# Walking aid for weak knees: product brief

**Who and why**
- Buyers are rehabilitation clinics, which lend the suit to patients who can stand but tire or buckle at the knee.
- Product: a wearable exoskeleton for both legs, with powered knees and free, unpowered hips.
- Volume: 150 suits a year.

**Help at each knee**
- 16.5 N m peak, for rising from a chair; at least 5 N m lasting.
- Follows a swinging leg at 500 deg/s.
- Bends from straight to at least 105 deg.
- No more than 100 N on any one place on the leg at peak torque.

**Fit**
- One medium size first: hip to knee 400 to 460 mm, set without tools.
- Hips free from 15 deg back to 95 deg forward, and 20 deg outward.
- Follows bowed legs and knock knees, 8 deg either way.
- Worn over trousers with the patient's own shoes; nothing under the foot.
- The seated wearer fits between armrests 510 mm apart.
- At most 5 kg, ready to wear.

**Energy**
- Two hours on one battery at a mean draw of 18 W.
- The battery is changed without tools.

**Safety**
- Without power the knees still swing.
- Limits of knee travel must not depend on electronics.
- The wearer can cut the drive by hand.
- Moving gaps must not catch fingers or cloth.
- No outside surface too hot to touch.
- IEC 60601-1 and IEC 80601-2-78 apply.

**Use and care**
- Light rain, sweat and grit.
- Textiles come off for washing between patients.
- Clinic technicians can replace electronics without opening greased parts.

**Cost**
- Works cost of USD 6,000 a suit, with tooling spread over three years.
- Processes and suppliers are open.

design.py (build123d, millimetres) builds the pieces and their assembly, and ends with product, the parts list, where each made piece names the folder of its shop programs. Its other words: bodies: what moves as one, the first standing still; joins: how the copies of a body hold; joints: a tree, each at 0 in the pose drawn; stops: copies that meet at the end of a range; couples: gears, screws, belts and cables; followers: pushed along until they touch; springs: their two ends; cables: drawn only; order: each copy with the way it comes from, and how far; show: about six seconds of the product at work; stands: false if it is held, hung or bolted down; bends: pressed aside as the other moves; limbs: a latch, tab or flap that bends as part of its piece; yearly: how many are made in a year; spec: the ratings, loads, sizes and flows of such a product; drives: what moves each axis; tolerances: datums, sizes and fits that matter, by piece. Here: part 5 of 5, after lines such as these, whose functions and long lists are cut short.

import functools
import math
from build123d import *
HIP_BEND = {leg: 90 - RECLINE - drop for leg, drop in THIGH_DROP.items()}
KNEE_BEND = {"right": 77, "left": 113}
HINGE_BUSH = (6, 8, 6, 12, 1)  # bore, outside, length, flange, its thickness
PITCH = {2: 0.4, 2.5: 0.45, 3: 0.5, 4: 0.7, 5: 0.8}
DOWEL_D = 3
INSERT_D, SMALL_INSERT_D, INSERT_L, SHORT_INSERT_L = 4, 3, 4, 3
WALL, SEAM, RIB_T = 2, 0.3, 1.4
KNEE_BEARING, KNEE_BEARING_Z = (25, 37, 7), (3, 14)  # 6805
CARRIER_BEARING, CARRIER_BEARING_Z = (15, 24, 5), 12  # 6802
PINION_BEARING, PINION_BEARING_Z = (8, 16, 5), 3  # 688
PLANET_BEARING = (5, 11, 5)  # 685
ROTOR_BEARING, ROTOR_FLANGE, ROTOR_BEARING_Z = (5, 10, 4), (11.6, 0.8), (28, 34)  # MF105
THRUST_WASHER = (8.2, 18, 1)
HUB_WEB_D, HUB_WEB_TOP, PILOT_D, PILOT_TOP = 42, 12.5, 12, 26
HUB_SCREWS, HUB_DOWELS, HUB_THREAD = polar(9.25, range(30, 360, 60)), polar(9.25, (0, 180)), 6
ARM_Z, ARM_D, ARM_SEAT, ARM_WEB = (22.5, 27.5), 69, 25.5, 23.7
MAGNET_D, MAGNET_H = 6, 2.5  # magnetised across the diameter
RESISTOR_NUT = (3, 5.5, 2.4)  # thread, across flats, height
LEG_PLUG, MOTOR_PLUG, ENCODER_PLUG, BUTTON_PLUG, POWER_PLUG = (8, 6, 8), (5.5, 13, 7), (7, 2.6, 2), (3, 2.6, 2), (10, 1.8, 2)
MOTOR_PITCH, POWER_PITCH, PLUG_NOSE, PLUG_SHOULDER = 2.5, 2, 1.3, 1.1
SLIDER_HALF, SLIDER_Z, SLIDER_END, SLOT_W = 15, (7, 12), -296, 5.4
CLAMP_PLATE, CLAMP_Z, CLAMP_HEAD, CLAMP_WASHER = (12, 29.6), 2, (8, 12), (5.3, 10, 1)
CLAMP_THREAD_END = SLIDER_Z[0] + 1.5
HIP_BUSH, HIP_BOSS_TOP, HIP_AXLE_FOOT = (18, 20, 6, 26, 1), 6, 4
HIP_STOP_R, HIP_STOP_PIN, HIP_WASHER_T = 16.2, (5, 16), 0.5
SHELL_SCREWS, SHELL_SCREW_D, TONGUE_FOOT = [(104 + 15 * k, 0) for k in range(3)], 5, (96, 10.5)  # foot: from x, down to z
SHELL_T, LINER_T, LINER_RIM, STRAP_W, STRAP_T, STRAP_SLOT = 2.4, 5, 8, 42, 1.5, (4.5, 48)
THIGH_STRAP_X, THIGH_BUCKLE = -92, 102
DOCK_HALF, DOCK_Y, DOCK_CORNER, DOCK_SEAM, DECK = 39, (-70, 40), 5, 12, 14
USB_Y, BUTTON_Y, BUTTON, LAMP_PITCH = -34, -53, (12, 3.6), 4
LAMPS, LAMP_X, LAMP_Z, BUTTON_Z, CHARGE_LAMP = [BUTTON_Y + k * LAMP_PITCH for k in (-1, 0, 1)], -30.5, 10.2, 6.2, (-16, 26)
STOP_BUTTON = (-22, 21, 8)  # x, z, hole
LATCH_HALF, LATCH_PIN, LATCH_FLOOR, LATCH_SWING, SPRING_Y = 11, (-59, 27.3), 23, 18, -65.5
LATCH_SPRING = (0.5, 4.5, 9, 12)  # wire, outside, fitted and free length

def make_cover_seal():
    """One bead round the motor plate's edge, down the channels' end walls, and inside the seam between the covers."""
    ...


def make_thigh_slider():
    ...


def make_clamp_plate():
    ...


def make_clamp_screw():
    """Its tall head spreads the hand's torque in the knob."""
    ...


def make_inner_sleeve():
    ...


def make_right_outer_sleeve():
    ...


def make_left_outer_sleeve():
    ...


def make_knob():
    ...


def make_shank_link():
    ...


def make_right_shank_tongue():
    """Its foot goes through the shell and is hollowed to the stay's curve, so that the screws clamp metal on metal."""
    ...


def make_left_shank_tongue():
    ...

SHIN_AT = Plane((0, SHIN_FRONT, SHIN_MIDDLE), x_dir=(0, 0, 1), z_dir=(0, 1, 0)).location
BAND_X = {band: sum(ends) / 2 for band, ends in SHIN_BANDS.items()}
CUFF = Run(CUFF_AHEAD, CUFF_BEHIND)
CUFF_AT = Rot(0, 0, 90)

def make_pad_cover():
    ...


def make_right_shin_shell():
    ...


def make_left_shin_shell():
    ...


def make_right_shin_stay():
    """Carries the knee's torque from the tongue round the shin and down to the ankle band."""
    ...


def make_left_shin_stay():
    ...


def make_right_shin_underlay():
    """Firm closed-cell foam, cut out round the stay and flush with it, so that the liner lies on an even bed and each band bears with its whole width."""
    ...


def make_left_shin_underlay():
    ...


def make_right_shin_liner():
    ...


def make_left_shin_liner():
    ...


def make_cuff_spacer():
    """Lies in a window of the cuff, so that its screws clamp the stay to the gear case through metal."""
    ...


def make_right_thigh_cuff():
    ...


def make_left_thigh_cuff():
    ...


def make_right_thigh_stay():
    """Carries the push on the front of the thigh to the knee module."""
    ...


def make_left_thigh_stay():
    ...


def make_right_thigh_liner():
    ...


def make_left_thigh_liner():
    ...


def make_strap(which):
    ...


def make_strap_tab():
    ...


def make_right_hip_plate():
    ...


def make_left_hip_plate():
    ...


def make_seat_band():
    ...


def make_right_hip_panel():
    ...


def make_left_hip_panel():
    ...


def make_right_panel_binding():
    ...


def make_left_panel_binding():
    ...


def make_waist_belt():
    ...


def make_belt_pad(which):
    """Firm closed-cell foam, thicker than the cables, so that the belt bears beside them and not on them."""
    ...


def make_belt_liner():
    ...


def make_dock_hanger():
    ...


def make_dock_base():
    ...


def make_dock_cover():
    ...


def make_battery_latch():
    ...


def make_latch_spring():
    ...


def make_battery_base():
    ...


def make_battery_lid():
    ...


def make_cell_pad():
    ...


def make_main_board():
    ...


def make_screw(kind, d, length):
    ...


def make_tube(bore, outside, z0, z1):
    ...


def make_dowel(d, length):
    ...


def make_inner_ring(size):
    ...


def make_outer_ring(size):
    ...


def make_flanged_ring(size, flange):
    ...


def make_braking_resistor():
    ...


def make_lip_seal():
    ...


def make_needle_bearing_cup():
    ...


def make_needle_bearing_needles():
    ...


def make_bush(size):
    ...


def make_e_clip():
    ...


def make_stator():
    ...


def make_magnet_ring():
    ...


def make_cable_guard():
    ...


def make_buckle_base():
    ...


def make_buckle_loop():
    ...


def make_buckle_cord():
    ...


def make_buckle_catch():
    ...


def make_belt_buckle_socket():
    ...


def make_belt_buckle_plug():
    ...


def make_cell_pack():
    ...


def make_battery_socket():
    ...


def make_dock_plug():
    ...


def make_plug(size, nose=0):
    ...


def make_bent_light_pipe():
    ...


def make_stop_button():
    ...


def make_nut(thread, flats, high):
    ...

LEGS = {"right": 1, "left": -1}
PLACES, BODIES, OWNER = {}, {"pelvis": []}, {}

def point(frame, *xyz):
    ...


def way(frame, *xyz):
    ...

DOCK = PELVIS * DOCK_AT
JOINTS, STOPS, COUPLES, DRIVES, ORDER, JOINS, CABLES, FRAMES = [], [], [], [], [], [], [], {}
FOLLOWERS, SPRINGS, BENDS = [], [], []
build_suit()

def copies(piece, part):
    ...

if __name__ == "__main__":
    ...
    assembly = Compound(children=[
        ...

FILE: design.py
        *copies("Thigh slider", make_thigh_slider()),  # Thigh slider
        *copies("Clamp plate", make_clamp_plate()),  # Clamp plate
        *copies("Clamp screw", make_clamp_screw()),  # Clamp screw
        *copies("Inner sleeve", make_inner_sleeve()),  # Inner sleeve
        *copies("Right outer sleeve", make_right_outer_sleeve()),  # Right outer sleeve
        *copies("Left outer sleeve", make_left_outer_sleeve()),  # Left outer sleeve
        *copies("Knob", make_knob()),  # Knob
        *copies("Shank link", make_shank_link()),  # Shank link
        *copies("Right shank tongue", make_right_shank_tongue()),  # Right shank tongue
        *copies("Left shank tongue", make_left_shank_tongue()),  # Left shank tongue
        *copies("Right shin shell", make_right_shin_shell()),  # Right shin shell
        *copies("Left shin shell", make_left_shin_shell()),  # Left shin shell
        *copies("Pad cover", make_pad_cover()),  # Pad cover
        *copies("Right shin stay", make_right_shin_stay()),  # Right shin stay
        *copies("Left shin stay", make_left_shin_stay()),  # Left shin stay
        *copies("Right thigh stay", make_right_thigh_stay()),  # Right thigh stay
        *copies("Left thigh stay", make_left_thigh_stay()),  # Left thigh stay
        *copies("Cuff spacer", make_cuff_spacer()),  # Cuff spacer
        *copies("Right shin underlay", make_right_shin_underlay()),  # Right shin underlay
        *copies("Left shin underlay", make_left_shin_underlay()),  # Left shin underlay
        *copies("Right shin liner", make_right_shin_liner()),  # Right shin liner
        *copies("Left shin liner", make_left_shin_liner()),  # Left shin liner
        *copies("Right thigh cuff", make_right_thigh_cuff()),  # Right thigh cuff
        *copies("Left thigh cuff", make_left_thigh_cuff()),  # Left thigh cuff
        *copies("Right thigh liner", make_right_thigh_liner()),  # Right thigh liner
        *copies("Left thigh liner", make_left_thigh_liner()),  # Left thigh liner
        *copies("Thigh strap", make_strap("thigh")),  # Thigh strap
        *copies("Calf strap", make_strap("upper")),  # Calf strap
        *copies("Ankle strap", make_strap("lower")),  # Ankle strap
        *copies("Strap tab", make_strap_tab()),  # Strap tab
        *copies("Right hip plate", make_right_hip_plate()),  # Right hip plate
        *copies("Left hip plate", make_left_hip_plate()),  # Left hip plate
        *copies("Right hip panel", make_right_hip_panel()),  # Right hip panel
        *copies("Left hip panel", make_left_hip_panel()),  # Left hip panel
        *copies("Right panel binding", make_right_panel_binding()),  # Right panel binding
        *copies("Left panel binding", make_left_panel_binding()),  # Left panel binding
        *copies("Seat band", make_seat_band()),  # Seat band
        *copies("Waist belt", make_waist_belt()),  # Waist belt
        *copies("Upper belt pad", make_belt_pad("upper")),  # Upper belt pad
        *copies("Front belt pad", make_belt_pad("front")),  # Front belt pad
        *copies("Back belt pad", make_belt_pad("back")),  # Back belt pad
        *copies("Belt liner", make_belt_liner()),  # Belt liner
        *copies("Dock hanger", make_dock_hanger()),  # Dock hanger
        *copies("Dock base", make_dock_base()),  # Dock base
        *copies("Dock cover", make_dock_cover()),  # Dock cover
        *copies("Battery latch", make_battery_latch()),  # Battery latch
        *copies("Latch spring", make_latch_spring()),  # Latch spring
        *copies("Battery base", make_battery_base()),  # Battery base
        *copies("Battery lid", make_battery_lid()),  # Battery lid
        *copies("Cell pad", make_cell_pad()),  # Cell pad
        *copies("Main board", make_main_board()),  # Main board
        *copies("Motor stator", make_stator()),  # Motor stator
        *copies("Motor rotor", make_magnet_ring()),  # Motor rotor
        *copies("Knee bearing inner ring", make_inner_ring(KNEE_BEARING)),  # Knee bearing inner ring
        *copies("Knee bearing outer ring", make_outer_ring(KNEE_BEARING)),  # Knee bearing outer ring
        *copies("Carrier bearing inner ring", make_inner_ring(CARRIER_BEARING)),  # Carrier bearing inner ring
        *copies("Carrier bearing outer ring", make_outer_ring(CARRIER_BEARING)),  # Carrier bearing outer ring
        *copies("Pinion bearing inner ring", make_inner_ring(PINION_BEARING)),  # Pinion bearing inner ring
        *copies("Pinion bearing outer ring", make_outer_ring(PINION_BEARING)),  # Pinion bearing outer ring
        *copies("Planet bearing inner ring", make_inner_ring(PLANET_BEARING)),  # Planet bearing inner ring
        *copies("Planet bearing outer ring", make_outer_ring(PLANET_BEARING)),  # Planet bearing outer ring
        *copies("Rotor bearing inner ring", make_inner_ring(ROTOR_BEARING)),  # Rotor bearing inner ring
        *copies("Rotor bearing outer ring", make_flanged_ring(ROTOR_BEARING, ROTOR_FLANGE)),  # Rotor bearing outer ring
        *copies("Idler bearing cup", make_needle_bearing_cup()),  # Idler bearing cup
        *copies("Idler bearing needles", make_needle_bearing_needles()),  # Idler bearing needles
        *copies("Thrust washer", make_tube(*THRUST_WASHER[:2], 0, THRUST_WASHER[2])),  # Thrust washer
        *copies("Braking resistor", make_braking_resistor()),  # Braking resistor
        *copies("Lip seal", make_lip_seal()),  # Lip seal
        *copies("Cover seal", make_cover_seal()),  # Cover seal
        *copies("Dowel", make_dowel(DOWEL_D, 6)),  # Dowel
        *copies("Hip stop pin", make_dowel(*HIP_STOP_PIN)),  # Hip stop pin
        *copies("Latch pin", make_dowel(2, 30)),  # Latch pin
        *copies("Hinge bush", make_bush(HINGE_BUSH)),  # Hinge bush
        *copies("Hip bush", make_bush(HIP_BUSH)),  # Hip bush
        *copies("Hinge clip", make_e_clip()),  # Hinge clip
        *copies("Clamp washer", make_tube(*CLAMP_WASHER[:2], 0, CLAMP_WASHER[2])),  # Clamp washer
        *copies("Threaded insert", make_tube(3, INSERT_D, -INSERT_L, 0)),  # Threaded insert
        *copies("Short insert", make_tube(3, INSERT_D, -SHORT_INSERT_L, 0)),  # Short insert
        *copies("Small insert", make_tube(2, SMALL_INSERT_D, -INSERT_L, 0)),  # Small insert
        *copies("Encoder magnet", make_dowel(MAGNET_D, MAGNET_H)),  # Encoder magnet
        *copies("Cable guard", make_cable_guard()),  # Cable guard
        *copies("Buckle base", make_buckle_base()),  # Buckle base
        *copies("Buckle catch", make_buckle_catch()),  # Buckle catch
        *copies("Buckle loop", make_buckle_loop()),  # Buckle loop
        *copies("Buckle cord", make_buckle_cord()),  # Buckle cord
        *copies("Belt buckle socket", make_belt_buckle_socket()),  # Belt buckle socket
        *copies("Belt buckle plug", make_belt_buckle_plug()),  # Belt buckle plug
        *copies("Battery cells", make_cell_pack()),  # Battery cells
        *copies("Battery socket", make_battery_socket()),  # Battery socket
        *copies("Dock plug", make_dock_plug()),  # Dock plug
        *copies("Stop button", make_stop_button()),  # Stop button
        *copies("Stop button nut", make_nut(STOP_BUTTON[2], 10, 2)),  # Stop button nut
        *copies("Bent light pipe", make_bent_light_pipe()),  # Bent light pipe
        *copies("Leg plug", make_plug(LEG_PLUG)),  # Leg plug
        *copies("Motor plug", make_plug(MOTOR_PLUG, PLUG_NOSE)),  # Motor plug
        *copies("Encoder plug", make_plug(ENCODER_PLUG)),  # Encoder plug
        *copies("Button plug", make_plug(BUTTON_PLUG)),  # Button plug
        *copies("Power plug", make_plug(POWER_PLUG)),  # Power plug
        *copies("Light pipe", make_dowel(1.5, 6)),  # Light pipe
        *copies("Lid screw, thread lock", make_screw("ISO10642", 2.5, 16)),  # Lid screw, thread lock
        *copies("Rail screw, thread lock", make_screw("ISO10642", 2.5, 6)),  # Rail screw, thread lock
        *copies("Carrier screw, thread lock", make_screw("ISO10642", 3, 8)),  # Carrier screw, thread lock
        *copies("Resistor screw, thread lock", make_screw("ISO7380", 3, 10)),  # Resistor screw, thread lock
        *copies("Resistor nut", make_nut(*RESISTOR_NUT)),  # Resistor nut
        *copies("Hub screw, thread lock", make_screw("ISO7380", 3, 8)),  # Hub screw, thread lock
        *copies("Motor screw, thread lock", make_screw("ISO4762", 2.5, 6)),  # Motor screw, thread lock
        *copies("Driver screw", make_screw("ISO4762", 2.5, 6)),  # Driver screw
        *copies("Encoder screw", make_screw("wafer", 2, 4)),  # Encoder screw
        *copies("Cover screw", make_screw("ISO10642", 3, 20)),  # Cover screw
        *copies("Cap screw", make_screw("ISO7380", 3, 8)),  # Cap screw
        *copies("Hip screw", make_screw("ISO10642", 4, 12)),  # Hip screw
        *copies("Shin screw", make_screw("ISO10642", SHELL_SCREW_D, 12)),  # Shin screw
        *copies("Cuff screw", make_screw("ISO10642", 3, 8)),  # Cuff screw
        *copies("Link screw, thread lock", make_screw("ISO4762", 3, 8)),  # Link screw, thread lock
        *copies("Buckle screw", make_screw("ISO10642", 3, 8)),  # Buckle screw
        *copies("Dock screw", make_screw("ISO10642", 3, 12)),  # Dock screw
        *copies("Hanger screw", make_screw("ISO7380", 3, 6)),  # Hanger screw
        *copies("Board screw", make_screw("ISO7045", 2, 5)),  # Board screw
    ])


def made(name, material, finish, **more):
    return {name: {"folder": name.lower().replace(" ", "_"), "material": material, "finish": finish, **more}}


def both(name, material, finish, **more):
    return made("Right " + name, material, finish, **more) | made("Left " + name, material, finish, **more)


def pose(seconds, *legs):
    return {"move": {f"{leg} {name}": bend - drawn[leg] for leg, bends in zip(LEGS, legs) for name, bend, drawn in zip(("hip", "knee"), bends, (HIP_BEND, KNEE_BEND))}, "seconds": seconds}


ALUMINIUM, GEAR_STEEL, TOUGH_STEEL = "aluminium 7075-T6", "case-hardening steel 16MnCr5", "alloy steel 42CrMo4"
ANODISED, GLOSS, MATT, GREY, WEBBING, FOAM = "#232328 anodised", "#26272c plastic", "#303136 plastic", "#48474e plastic", "#1e1d23 fabric", "#202024 foam"
MOTOR = "frameless brushless outer-rotor motor 60 x 13, stator 54 x 9, 24 V, 0.45 N m, 1.25 N m peak, 1850 rpm, with thermistor"
MAGNETIC_BUCKLE, BELT_CLASP = "magnetic buckle 45 mm: screw-on base, and catch with steel loop and pull cord", "quick-release belt clasp for 38 mm webbing, with round bars"

product = {
    "name": "Wearable knee exoskeleton robot with passive hips, both legs",
    "yearly": 150,
    "pieces": {
        **made("Gear case", ALUMINIUM, ANODISED),
        **made("Driver tray", ALUMINIUM, ANODISED),
        **made("Gear lid", ALUMINIUM, ANODISED),
        **made("Motor plate", ALUMINIUM, "aluminium"),
        **made("Output gear", GEAR_STEEL, "steel"),
        **made("Idler gear", GEAR_STEEL, "steel"),
        **made("Idler axle", "bearing steel 100Cr6", "bright steel"),
        **made("Pinion", GEAR_STEEL, "steel"),
        **made("Planet carrier", ALUMINIUM, "aluminium"),
        **made("Carrier retainer", "stainless steel 303", "stainless steel"),
        **made("Planet gear", GEAR_STEEL, "steel"),
        **made("Sun gear", GEAR_STEEL, "steel"),
        **made("Ring gear", TOUGH_STEEL, "steel"),
        **made("Rotor shaft", "stainless steel 303", "stainless steel"),
        **made("Rotor cup", ALUMINIUM, "aluminium"),
        **made("Magnet holder", ALUMINIUM, "aluminium"),
        **both("output arm", ALUMINIUM, ANODISED),
        **made("Slot shroud", "acetal (POM)", "#8a8d96 plastic"),
        **made("Felt seal", "felt", "grey felt"),
        **made("Tray gasket", "foam", FOAM),
        **made("Rotor rail", ALUMINIUM, "aluminium"),
        **made("Bay shutter", "ABS", "#26272c plastic"),
        **both("shutter spring", "stainless steel 304", "stainless steel"),
        **made("Bay blank", "ABS", GLOSS),
        **made("Stop pad", "rubber PU", "black rubber"),  # 65 Shore D
        **made("Motor cover", "ABS", "#26272c plastic"),
        **made("Knee cap", "ABS", "#26272c plastic"),
        **made("Driver board", "FR4", "green"),
        **made("Motor encoder board", "FR4", "green"),
        **made("Knee encoder board", "FR4", "green"),
        **made("Thermal pad", "silicone", "blue rubber"),
        **made("Hinge pin", "stainless steel 420", "stainless steel"),
        **made("Hip axle", ALUMINIUM, ANODISED),
        **made("Hip hub", ALUMINIUM, ANODISED),
        **made("Hip washer", "acetal (POM)", "white plastic"),
        **made("Hip arm", ALUMINIUM, ANODISED),
        **made("Thigh rail", ALUMINIUM, ANODISED),
        **made("Thigh slider", ALUMINIUM, ANODISED),
        **made("Clamp plate", "stainless steel 304", "stainless steel", threads=[{"male": False, "d": 5, "pitch": PITCH[5], "from": [0, 0, 0], "to": [0, 0, SLIDER_Z[0] - CLAMP_Z]}]),
        **made("Clamp screw", "stainless steel 420", "stainless steel", threads=[{"male": True, "d": 5, "pitch": PITCH[5], "from": [0, 0, CLAMP_Z], "to": [0, 0, CLAMP_THREAD_END]}]),
        **made("Inner sleeve", "ABS", MATT),
        **both("outer sleeve", "ABS", MATT),
        **made("Knob", "ABS", GLOSS),
        **made("Shank link", ALUMINIUM, ANODISED),
        **both("shank tongue", ALUMINIUM, ANODISED),
        **both("shin shell", "ABS", GREY),
        **made("Pad cover", "ABS", GREY),
        **both("shin stay", ALUMINIUM, ANODISED),
        **both("thigh stay", ALUMINIUM, ANODISED),
        **made("Cuff spacer", ALUMINIUM, ANODISED),
        **both("shin underlay", "foam", FOAM),
        **both("shin liner", "foam", FOAM),
        **both("thigh cuff", "ABS", GREY),
        **both("thigh liner", "foam", FOAM),
        **made("Thigh strap", "fabric", WEBBING),
        **made("Calf strap", "fabric", WEBBING),
        **made("Ankle strap", "fabric", WEBBING),
        **made("Strap tab", "leather", "#3a3d44 leather"),
        **both("hip plate", "ABS", GREY),
        **both("hip panel", "fabric", "#2a2b32 fabric"),
        **both("panel binding", "fabric", "#2a2b32 fabric"),
        **made("Seat band", "fabric", WEBBING),
        **made("Waist belt", "fabric", WEBBING),
        **made("Upper belt pad", "foam", FOAM),
        **made("Front belt pad", "foam", FOAM),
        **made("Back belt pad", "foam", FOAM),
        **made("Belt liner", "foam", FOAM),
        **made("Dock hanger", "ABS", MATT),
        **made("Dock base", "ABS V0", GLOSS),
        **made("Dock cover", "ABS V0", GLOSS),
        **made("Battery latch", "ABS", MATT),
        **made("Latch spring", "spring steel", "steel"),
        **made("Battery base", "ABS V0", GLOSS),
        **made("Battery lid", "ABS V0", GLOSS),
        **made("Cell pad", "foam", FOAM),
        **made("Main board", "FR4", "green"),
        "Motor stator": {"bought": MOTOR, "material": "copper", "finish": "copper", "grams": 108},
        "Motor rotor": {"bought": MOTOR, "material": "steel", "finish": "nickel", "grams": 35},
        "Knee bearing inner ring": {"bought": "BEARING 6805"},
        "Knee bearing outer ring": {"bought": "BEARING 6805"},
        "Carrier bearing inner ring": {"bought": "BEARING 6802"},
        "Carrier bearing outer ring": {"bought": "BEARING 6802"},
        "Pinion bearing inner ring": {"bought": "BEARING 688"},
        "Pinion bearing outer ring": {"bought": "BEARING 688"},
        "Planet bearing inner ring": {"bought": "BEARING 685"},
        "Planet bearing outer ring": {"bought": "BEARING 685"},
        "Rotor bearing inner ring": {"bought": "sealed flanged ball bearing MF105, 5 x 10 x 4", "material": "bearing steel 100Cr6", "finish": "bright steel", "grams": 0.4},
        "Rotor bearing outer ring": {"bought": "sealed flanged ball bearing MF105, 5 x 10 x 4", "material": "bearing steel 100Cr6", "finish": "bright steel", "grams": 1},
        "Idler bearing cup": {"bought": "drawn cup needle bearing HK0808, 8 x 12 x 8", "finish": "bright steel", "material": "case-hardened sheet steel", "grams": 1.5},
        "Idler bearing needles": {"bought": "drawn cup needle bearing HK0808, 8 x 12 x 8", "finish": "bright steel", "material": "bearing steel 100Cr6", "grams": 1.2},
        "Thrust washer": {"bought": "plain thrust washer 8 x 18 x 1, plastic", "material": "PA6", "finish": "dark grey plastic", "grams": 0.3},
        "Braking resistor": {"bought": "thick-film power resistor TO-247, 4.7 ohm, 150 W, insulated back", "material": "copper", "finish": "black plastic", "grams": 6},
        "Lip seal": {"bought": "rotary lip seal G 10 x 14 x 3, NBR", "material": "rubber NBR", "finish": "green rubber", "grams": 0.5},
        "Cover seal": {"bought": "non-setting butyl sealant, 1.5 mm bead", "material": "rubber", "finish": "black rubber", "grams": 1},
        "Dowel": {"bought": "ISO2338 3x6"},
        "Hip stop pin": {"bought": "ISO2338 5x16"},
        "Latch pin": {"bought": "ISO2338 2x30"},
        "Hinge bush": {"bought": "flanged plain bush 6 x 8 x 6, flange 12, plastic", "material": "PA6-GF30", "finish": "dark grey plastic", "grams": 0.3},
        "Hip bush": {"bought": "flanged plain bush 18 x 20 x 6, flange 26, plastic", "material": "PA6-GF30", "finish": "dark grey plastic", "grams": 1},
        "Hinge clip": {"bought": "DIN6799 4"},
        "Clamp washer": {"bought": "ISO7089 M5"},
        "Threaded insert": {"bought": "INSERT M3x4"},
        "Short insert": {"bought": "INSERT M3x3"},
        "Small insert": {"bought": "INSERT M2x4"},
        "Encoder magnet": {"bought": "diametrically magnetised disc magnet 6 x 2.5, NdFeB N35H", "material": "magnet NdFeB", "finish": "nickel", "grams": 0.5},
        "Cable guard": {"bought": "ribbed strain relief with flange, moulded on the 4.5 mm cable", "material": "TPE", "finish": "black plastic", "grams": 0.3},
        "Buckle base": {"bought": MAGNETIC_BUCKLE, "material": "PA6-GF30", "finish": "#2c2e34 plastic", "grams": 9},
        "Buckle catch": {"bought": MAGNETIC_BUCKLE, "material": "PA6-GF30", "finish": "#34373e plastic", "grams": 10},
        "Buckle loop": {"bought": MAGNETIC_BUCKLE, "material": "stainless steel 304", "finish": "stainless steel", "grams": 7},
        "Buckle cord": {"bought": MAGNETIC_BUCKLE, "material": "fabric", "finish": WEBBING, "grams": 0.2},
        "Belt buckle socket": {"bought": BELT_CLASP, "material": "pom", "finish": "black plastic", "grams": 6.4},
        "Belt buckle plug": {"bought": BELT_CLASP, "material": "pom", "finish": "black plastic", "grams": 5.6},
        "Battery cells": {"bought": "lithium-ion battery 6S1P 22.2 V 1.8 Ah, 12 A peak, with protection board, charge lamp and thermistor", "material": "lithium cell", "finish": "blue plastic", "grams": 215},
        "Battery socket": {"bought": "keyed power connector XT30 female, 15 A, 30 A peak", "material": "PA6", "finish": "yellow plastic", "grams": 1},
        "Dock plug": {"bought": "keyed power connector XT30 male, 15 A, 30 A peak", "material": "PA6", "finish": "yellow plastic", "grams": 1},
        "Stop button": {"bought": "latching stop push button 8 mm, 1 NC, 30 V 1 A", "material": "aluminium", "finish": ANODISED, "grams": 3,
                        "threads": [{"male": True, "d": 8, "pitch": 0.75, "from": [0, 0, 0], "to": [0, 0, -14]}]},
        "Stop button nut": {"bought": "panel nut M8 x 0.75", "material": "brass", "finish": "nickel", "grams": 0.6,
                            "threads": [{"male": False, "d": 8, "pitch": 0.75, "from": [0, 0, 0], "to": [0, 0, 2]}]},
        "Bent light pipe": {"bought": "right-angle light pipe 1.5", "material": "PC", "finish": "clear", "grams": 0.02},
        "Leg plug": {"bought": "keyed plug Nano-Fit 2 x 2, 6.5 A a contact, with right-angle boot", "material": "PA6", "finish": "black plastic", "grams": 0.6},
        "Motor plug": {"bought": "keyed plug Nano-Fit 2 x 5, 6.5 A a contact", "material": "PA6", "finish": "black plastic", "grams": 0.9},
        "Encoder plug": {"bought": "keyed plug JST SH, 6 ways", "material": "PA6", "finish": "white plastic", "grams": 0.1},
        "Button plug": {"bought": "keyed plug JST SH, 2 ways", "material": "PA6", "finish": "white plastic", "grams": 0.04},
        "Power plug": {"bought": "keyed plug Pico-Lock 2.0, 4 ways, 6.5 A a contact", "material": "PA6", "finish": "black plastic", "grams": 0.1},
        "Light pipe": {"bought": "light pipe 1.5 x 6", "material": "PC", "finish": "clear", "grams": 0.02},
        "Lid screw, thread lock": {"bought": "ISO10642 M2.5x16"},
        "Rail screw, thread lock": {"bought": "ISO10642 M2.5x6"},
        "Carrier screw, thread lock": {"bought": "ISO10642 M3x8"},
        "Resistor screw, thread lock": {"bought": "ISO7380 M3x10"},
        "Resistor nut": {"bought": "ISO4032 M3"},
        "Hub screw, thread lock": {"bought": "ISO7380 M3x8"},
        "Motor screw, thread lock": {"bought": "ISO4762 M2.5x6"},
        "Driver screw": {"bought": "ISO4762 M2.5x6"},
        "Encoder screw": {"bought": "wafer-head screw M2 x 4, head 4 x 0.5, cross recess", "material": "steel", "finish": "zinc steel", "grams": 0.14,
                          "threads": [{"male": True, "d": 2, "pitch": PITCH[2], "from": [0, 0, 0], "to": [0, 0, -4]}]},
        "Cover screw": {"bought": "ISO10642 M3x20"},
        "Cap screw": {"bought": "ISO7380 M3x8", "finish": "stainless steel"},
        "Hip screw": {"bought": "ISO10642 M4x12"},
        "Shin screw": {"bought": "ISO10642 M5x12"},
        "Cuff screw": {"bought": "ISO10642 M3x8"},
        "Link screw, thread lock": {"bought": "ISO4762 M3x8", "finish": "stainless steel"},
        "Buckle screw": {"bought": "ISO10642 M3x8"},
        "Dock screw": {"bought": "ISO10642 M3x12"},
        "Hanger screw": {"bought": "ISO7380 M3x6"},
        "Board screw": {"bought": "ISO7045 M2x5"},
    },
    # Screws whose names give no thread lock, which would craze ABS, have a nylon patch that is not drawn
    "bodies": BODIES,
    "joins": JOINS,
    "joints": JOINTS,
    "stops": STOPS,
    "couples": COUPLES,
    "drives": DRIVES,
    "followers": FOLLOWERS,
    "bends": BENDS,
    "limbs": [{"name": "power button", "of": "Dock base-1", "at": point(DOCK, 0.6 - DOCK_HALF, BUTTON_Y - BUTTON[0] / 2, BUTTON_Z), "axis": way(DOCK, 0, 0, -1), "range": [0, 2],
               "box": [[-DOCK_HALF - 0.1, BUTTON_Y - BUTTON[0] / 2, BUTTON_Z - BUTTON[1] / 2 - 0.1], [WALL - DOCK_HALF + 0.1, BUTTON_Y + BUTTON[0] / 2 + 0.1, BUTTON_Z + BUTTON[1] / 2 + 0.1]]}],
    "springs": SPRINGS + [{"copy": "Latch spring-1", "from": ["pelvis", point(DOCK, 0, SPRING_Y, LATCH_FLOOR - 1)], "to": ["latch", point(DOCK, 0, SPRING_Y, LATCH_FLOOR - 1 + LATCH_SPRING[2])]}],
    # Rails: battery 22.2 V (25.2 V full), 12 A peak, by two red and two black leads to the main board and its 12 A fuse;
    #   legs 22.2 V, 6 A peak each, from the main board's high-side switch and ideal diode, each through a 6.3 A fuse; 3.3 V, 0.6 A, from a step-down converter on
    #   the main board and on each driver board; 12 V, 0.1 A, for the gate drivers, from a regulator on each driver board.
    # Stop button: its closed contact holds the high-side switch on, by the yellow lead; pressed, it cuts both legs' supply.
    # Driver boards: one black four-core cable each (supply, return, CAN pair), with a keyed plug at both ends.
    # Motors: 11 A peak from the driver board's bridge, by two leads and two contacts a phase; thermistor by the white twin lead to an ADC input.
    # Braking: the ideal diode lets no current back into the battery. At 26 V each driver board's chopper burns it in its 4.7 ohm resistor, by the blue leads:
    #   5.5 A and 144 W, the knee's peak torque at full speed; about 6 W in the mean down stairs.
    # Charging: the battery is drawn off and plugged by its XT30 to a 25.2 V 1.5 A mains charger, which is not worn; its own board balances the cells and reads their thermistor.
    # Motor and knee encoders: 3.3 V and SPI from the driver board, by a grey six-core lead each. IMUs: on the driver and main boards.
    # There are no brakes or fans: without power the knees swing freely.
    "cables": CABLES,
    "order": ORDER,
    "show": [pose(1.6, (0, 0), (0, 0)),
             pose(0.6, (22, 62), (-4, 6)), pose(0.6, (28, 4), (-14, 16)), pose(0.6, (-4, 6), (22, 62)), pose(0.6, (-14, 16), (28, 4)), pose(0.6, (0, 0), (0, 0)),
             pose(1.5, *[(HIP_BEND[leg], KNEE_BEND[leg]) for leg in LEGS])],
    "stands": False,  # it is worn
    "spec": {"grams": 3650, "volts": 22.2, "watts": 18, "run_hours": 2,  # mass and mean power are estimates
             "loads": [{"joint": drive["joint"], "newton_metres": drive["peak"]} for drive in DRIVES]
             + [{"on": "Right shin stay-1", "newtons": 89, "at": point(FRAMES["right"][3] * SHIN_AT, 0, BAND_X["lower"], -SHELL_T), "way": way(FRAMES["right"][3], 0, 1, 0)},
                {"on": "Right thigh stay-1", "newtons": 85, "at": point(FRAMES["right"][2] * CUFF_AT, *CUFF.at(141, -THIGH_STRAP_X, -SHELL_T)), "way": way(FRAMES["right"][2], 0, 1, 0)}]},
    "tolerances": {piece: {"general": "ISO 2768-mK", "datums": [[0, 11.8, ARM_Z[0]], [0, PILOT_D / 2, ARM_Z[0] + 2]],
                           "features": [{"at": [x, y, ARM_Z[0] + dz], "d": DOWEL_D + 0.03, "position": 0.02} for x, y in HUB_DOWELS]}
                   for piece, dz in (("Output gear", -1.5), ("Right output arm", 1.5), ("Left output arm", 1.5))},
}
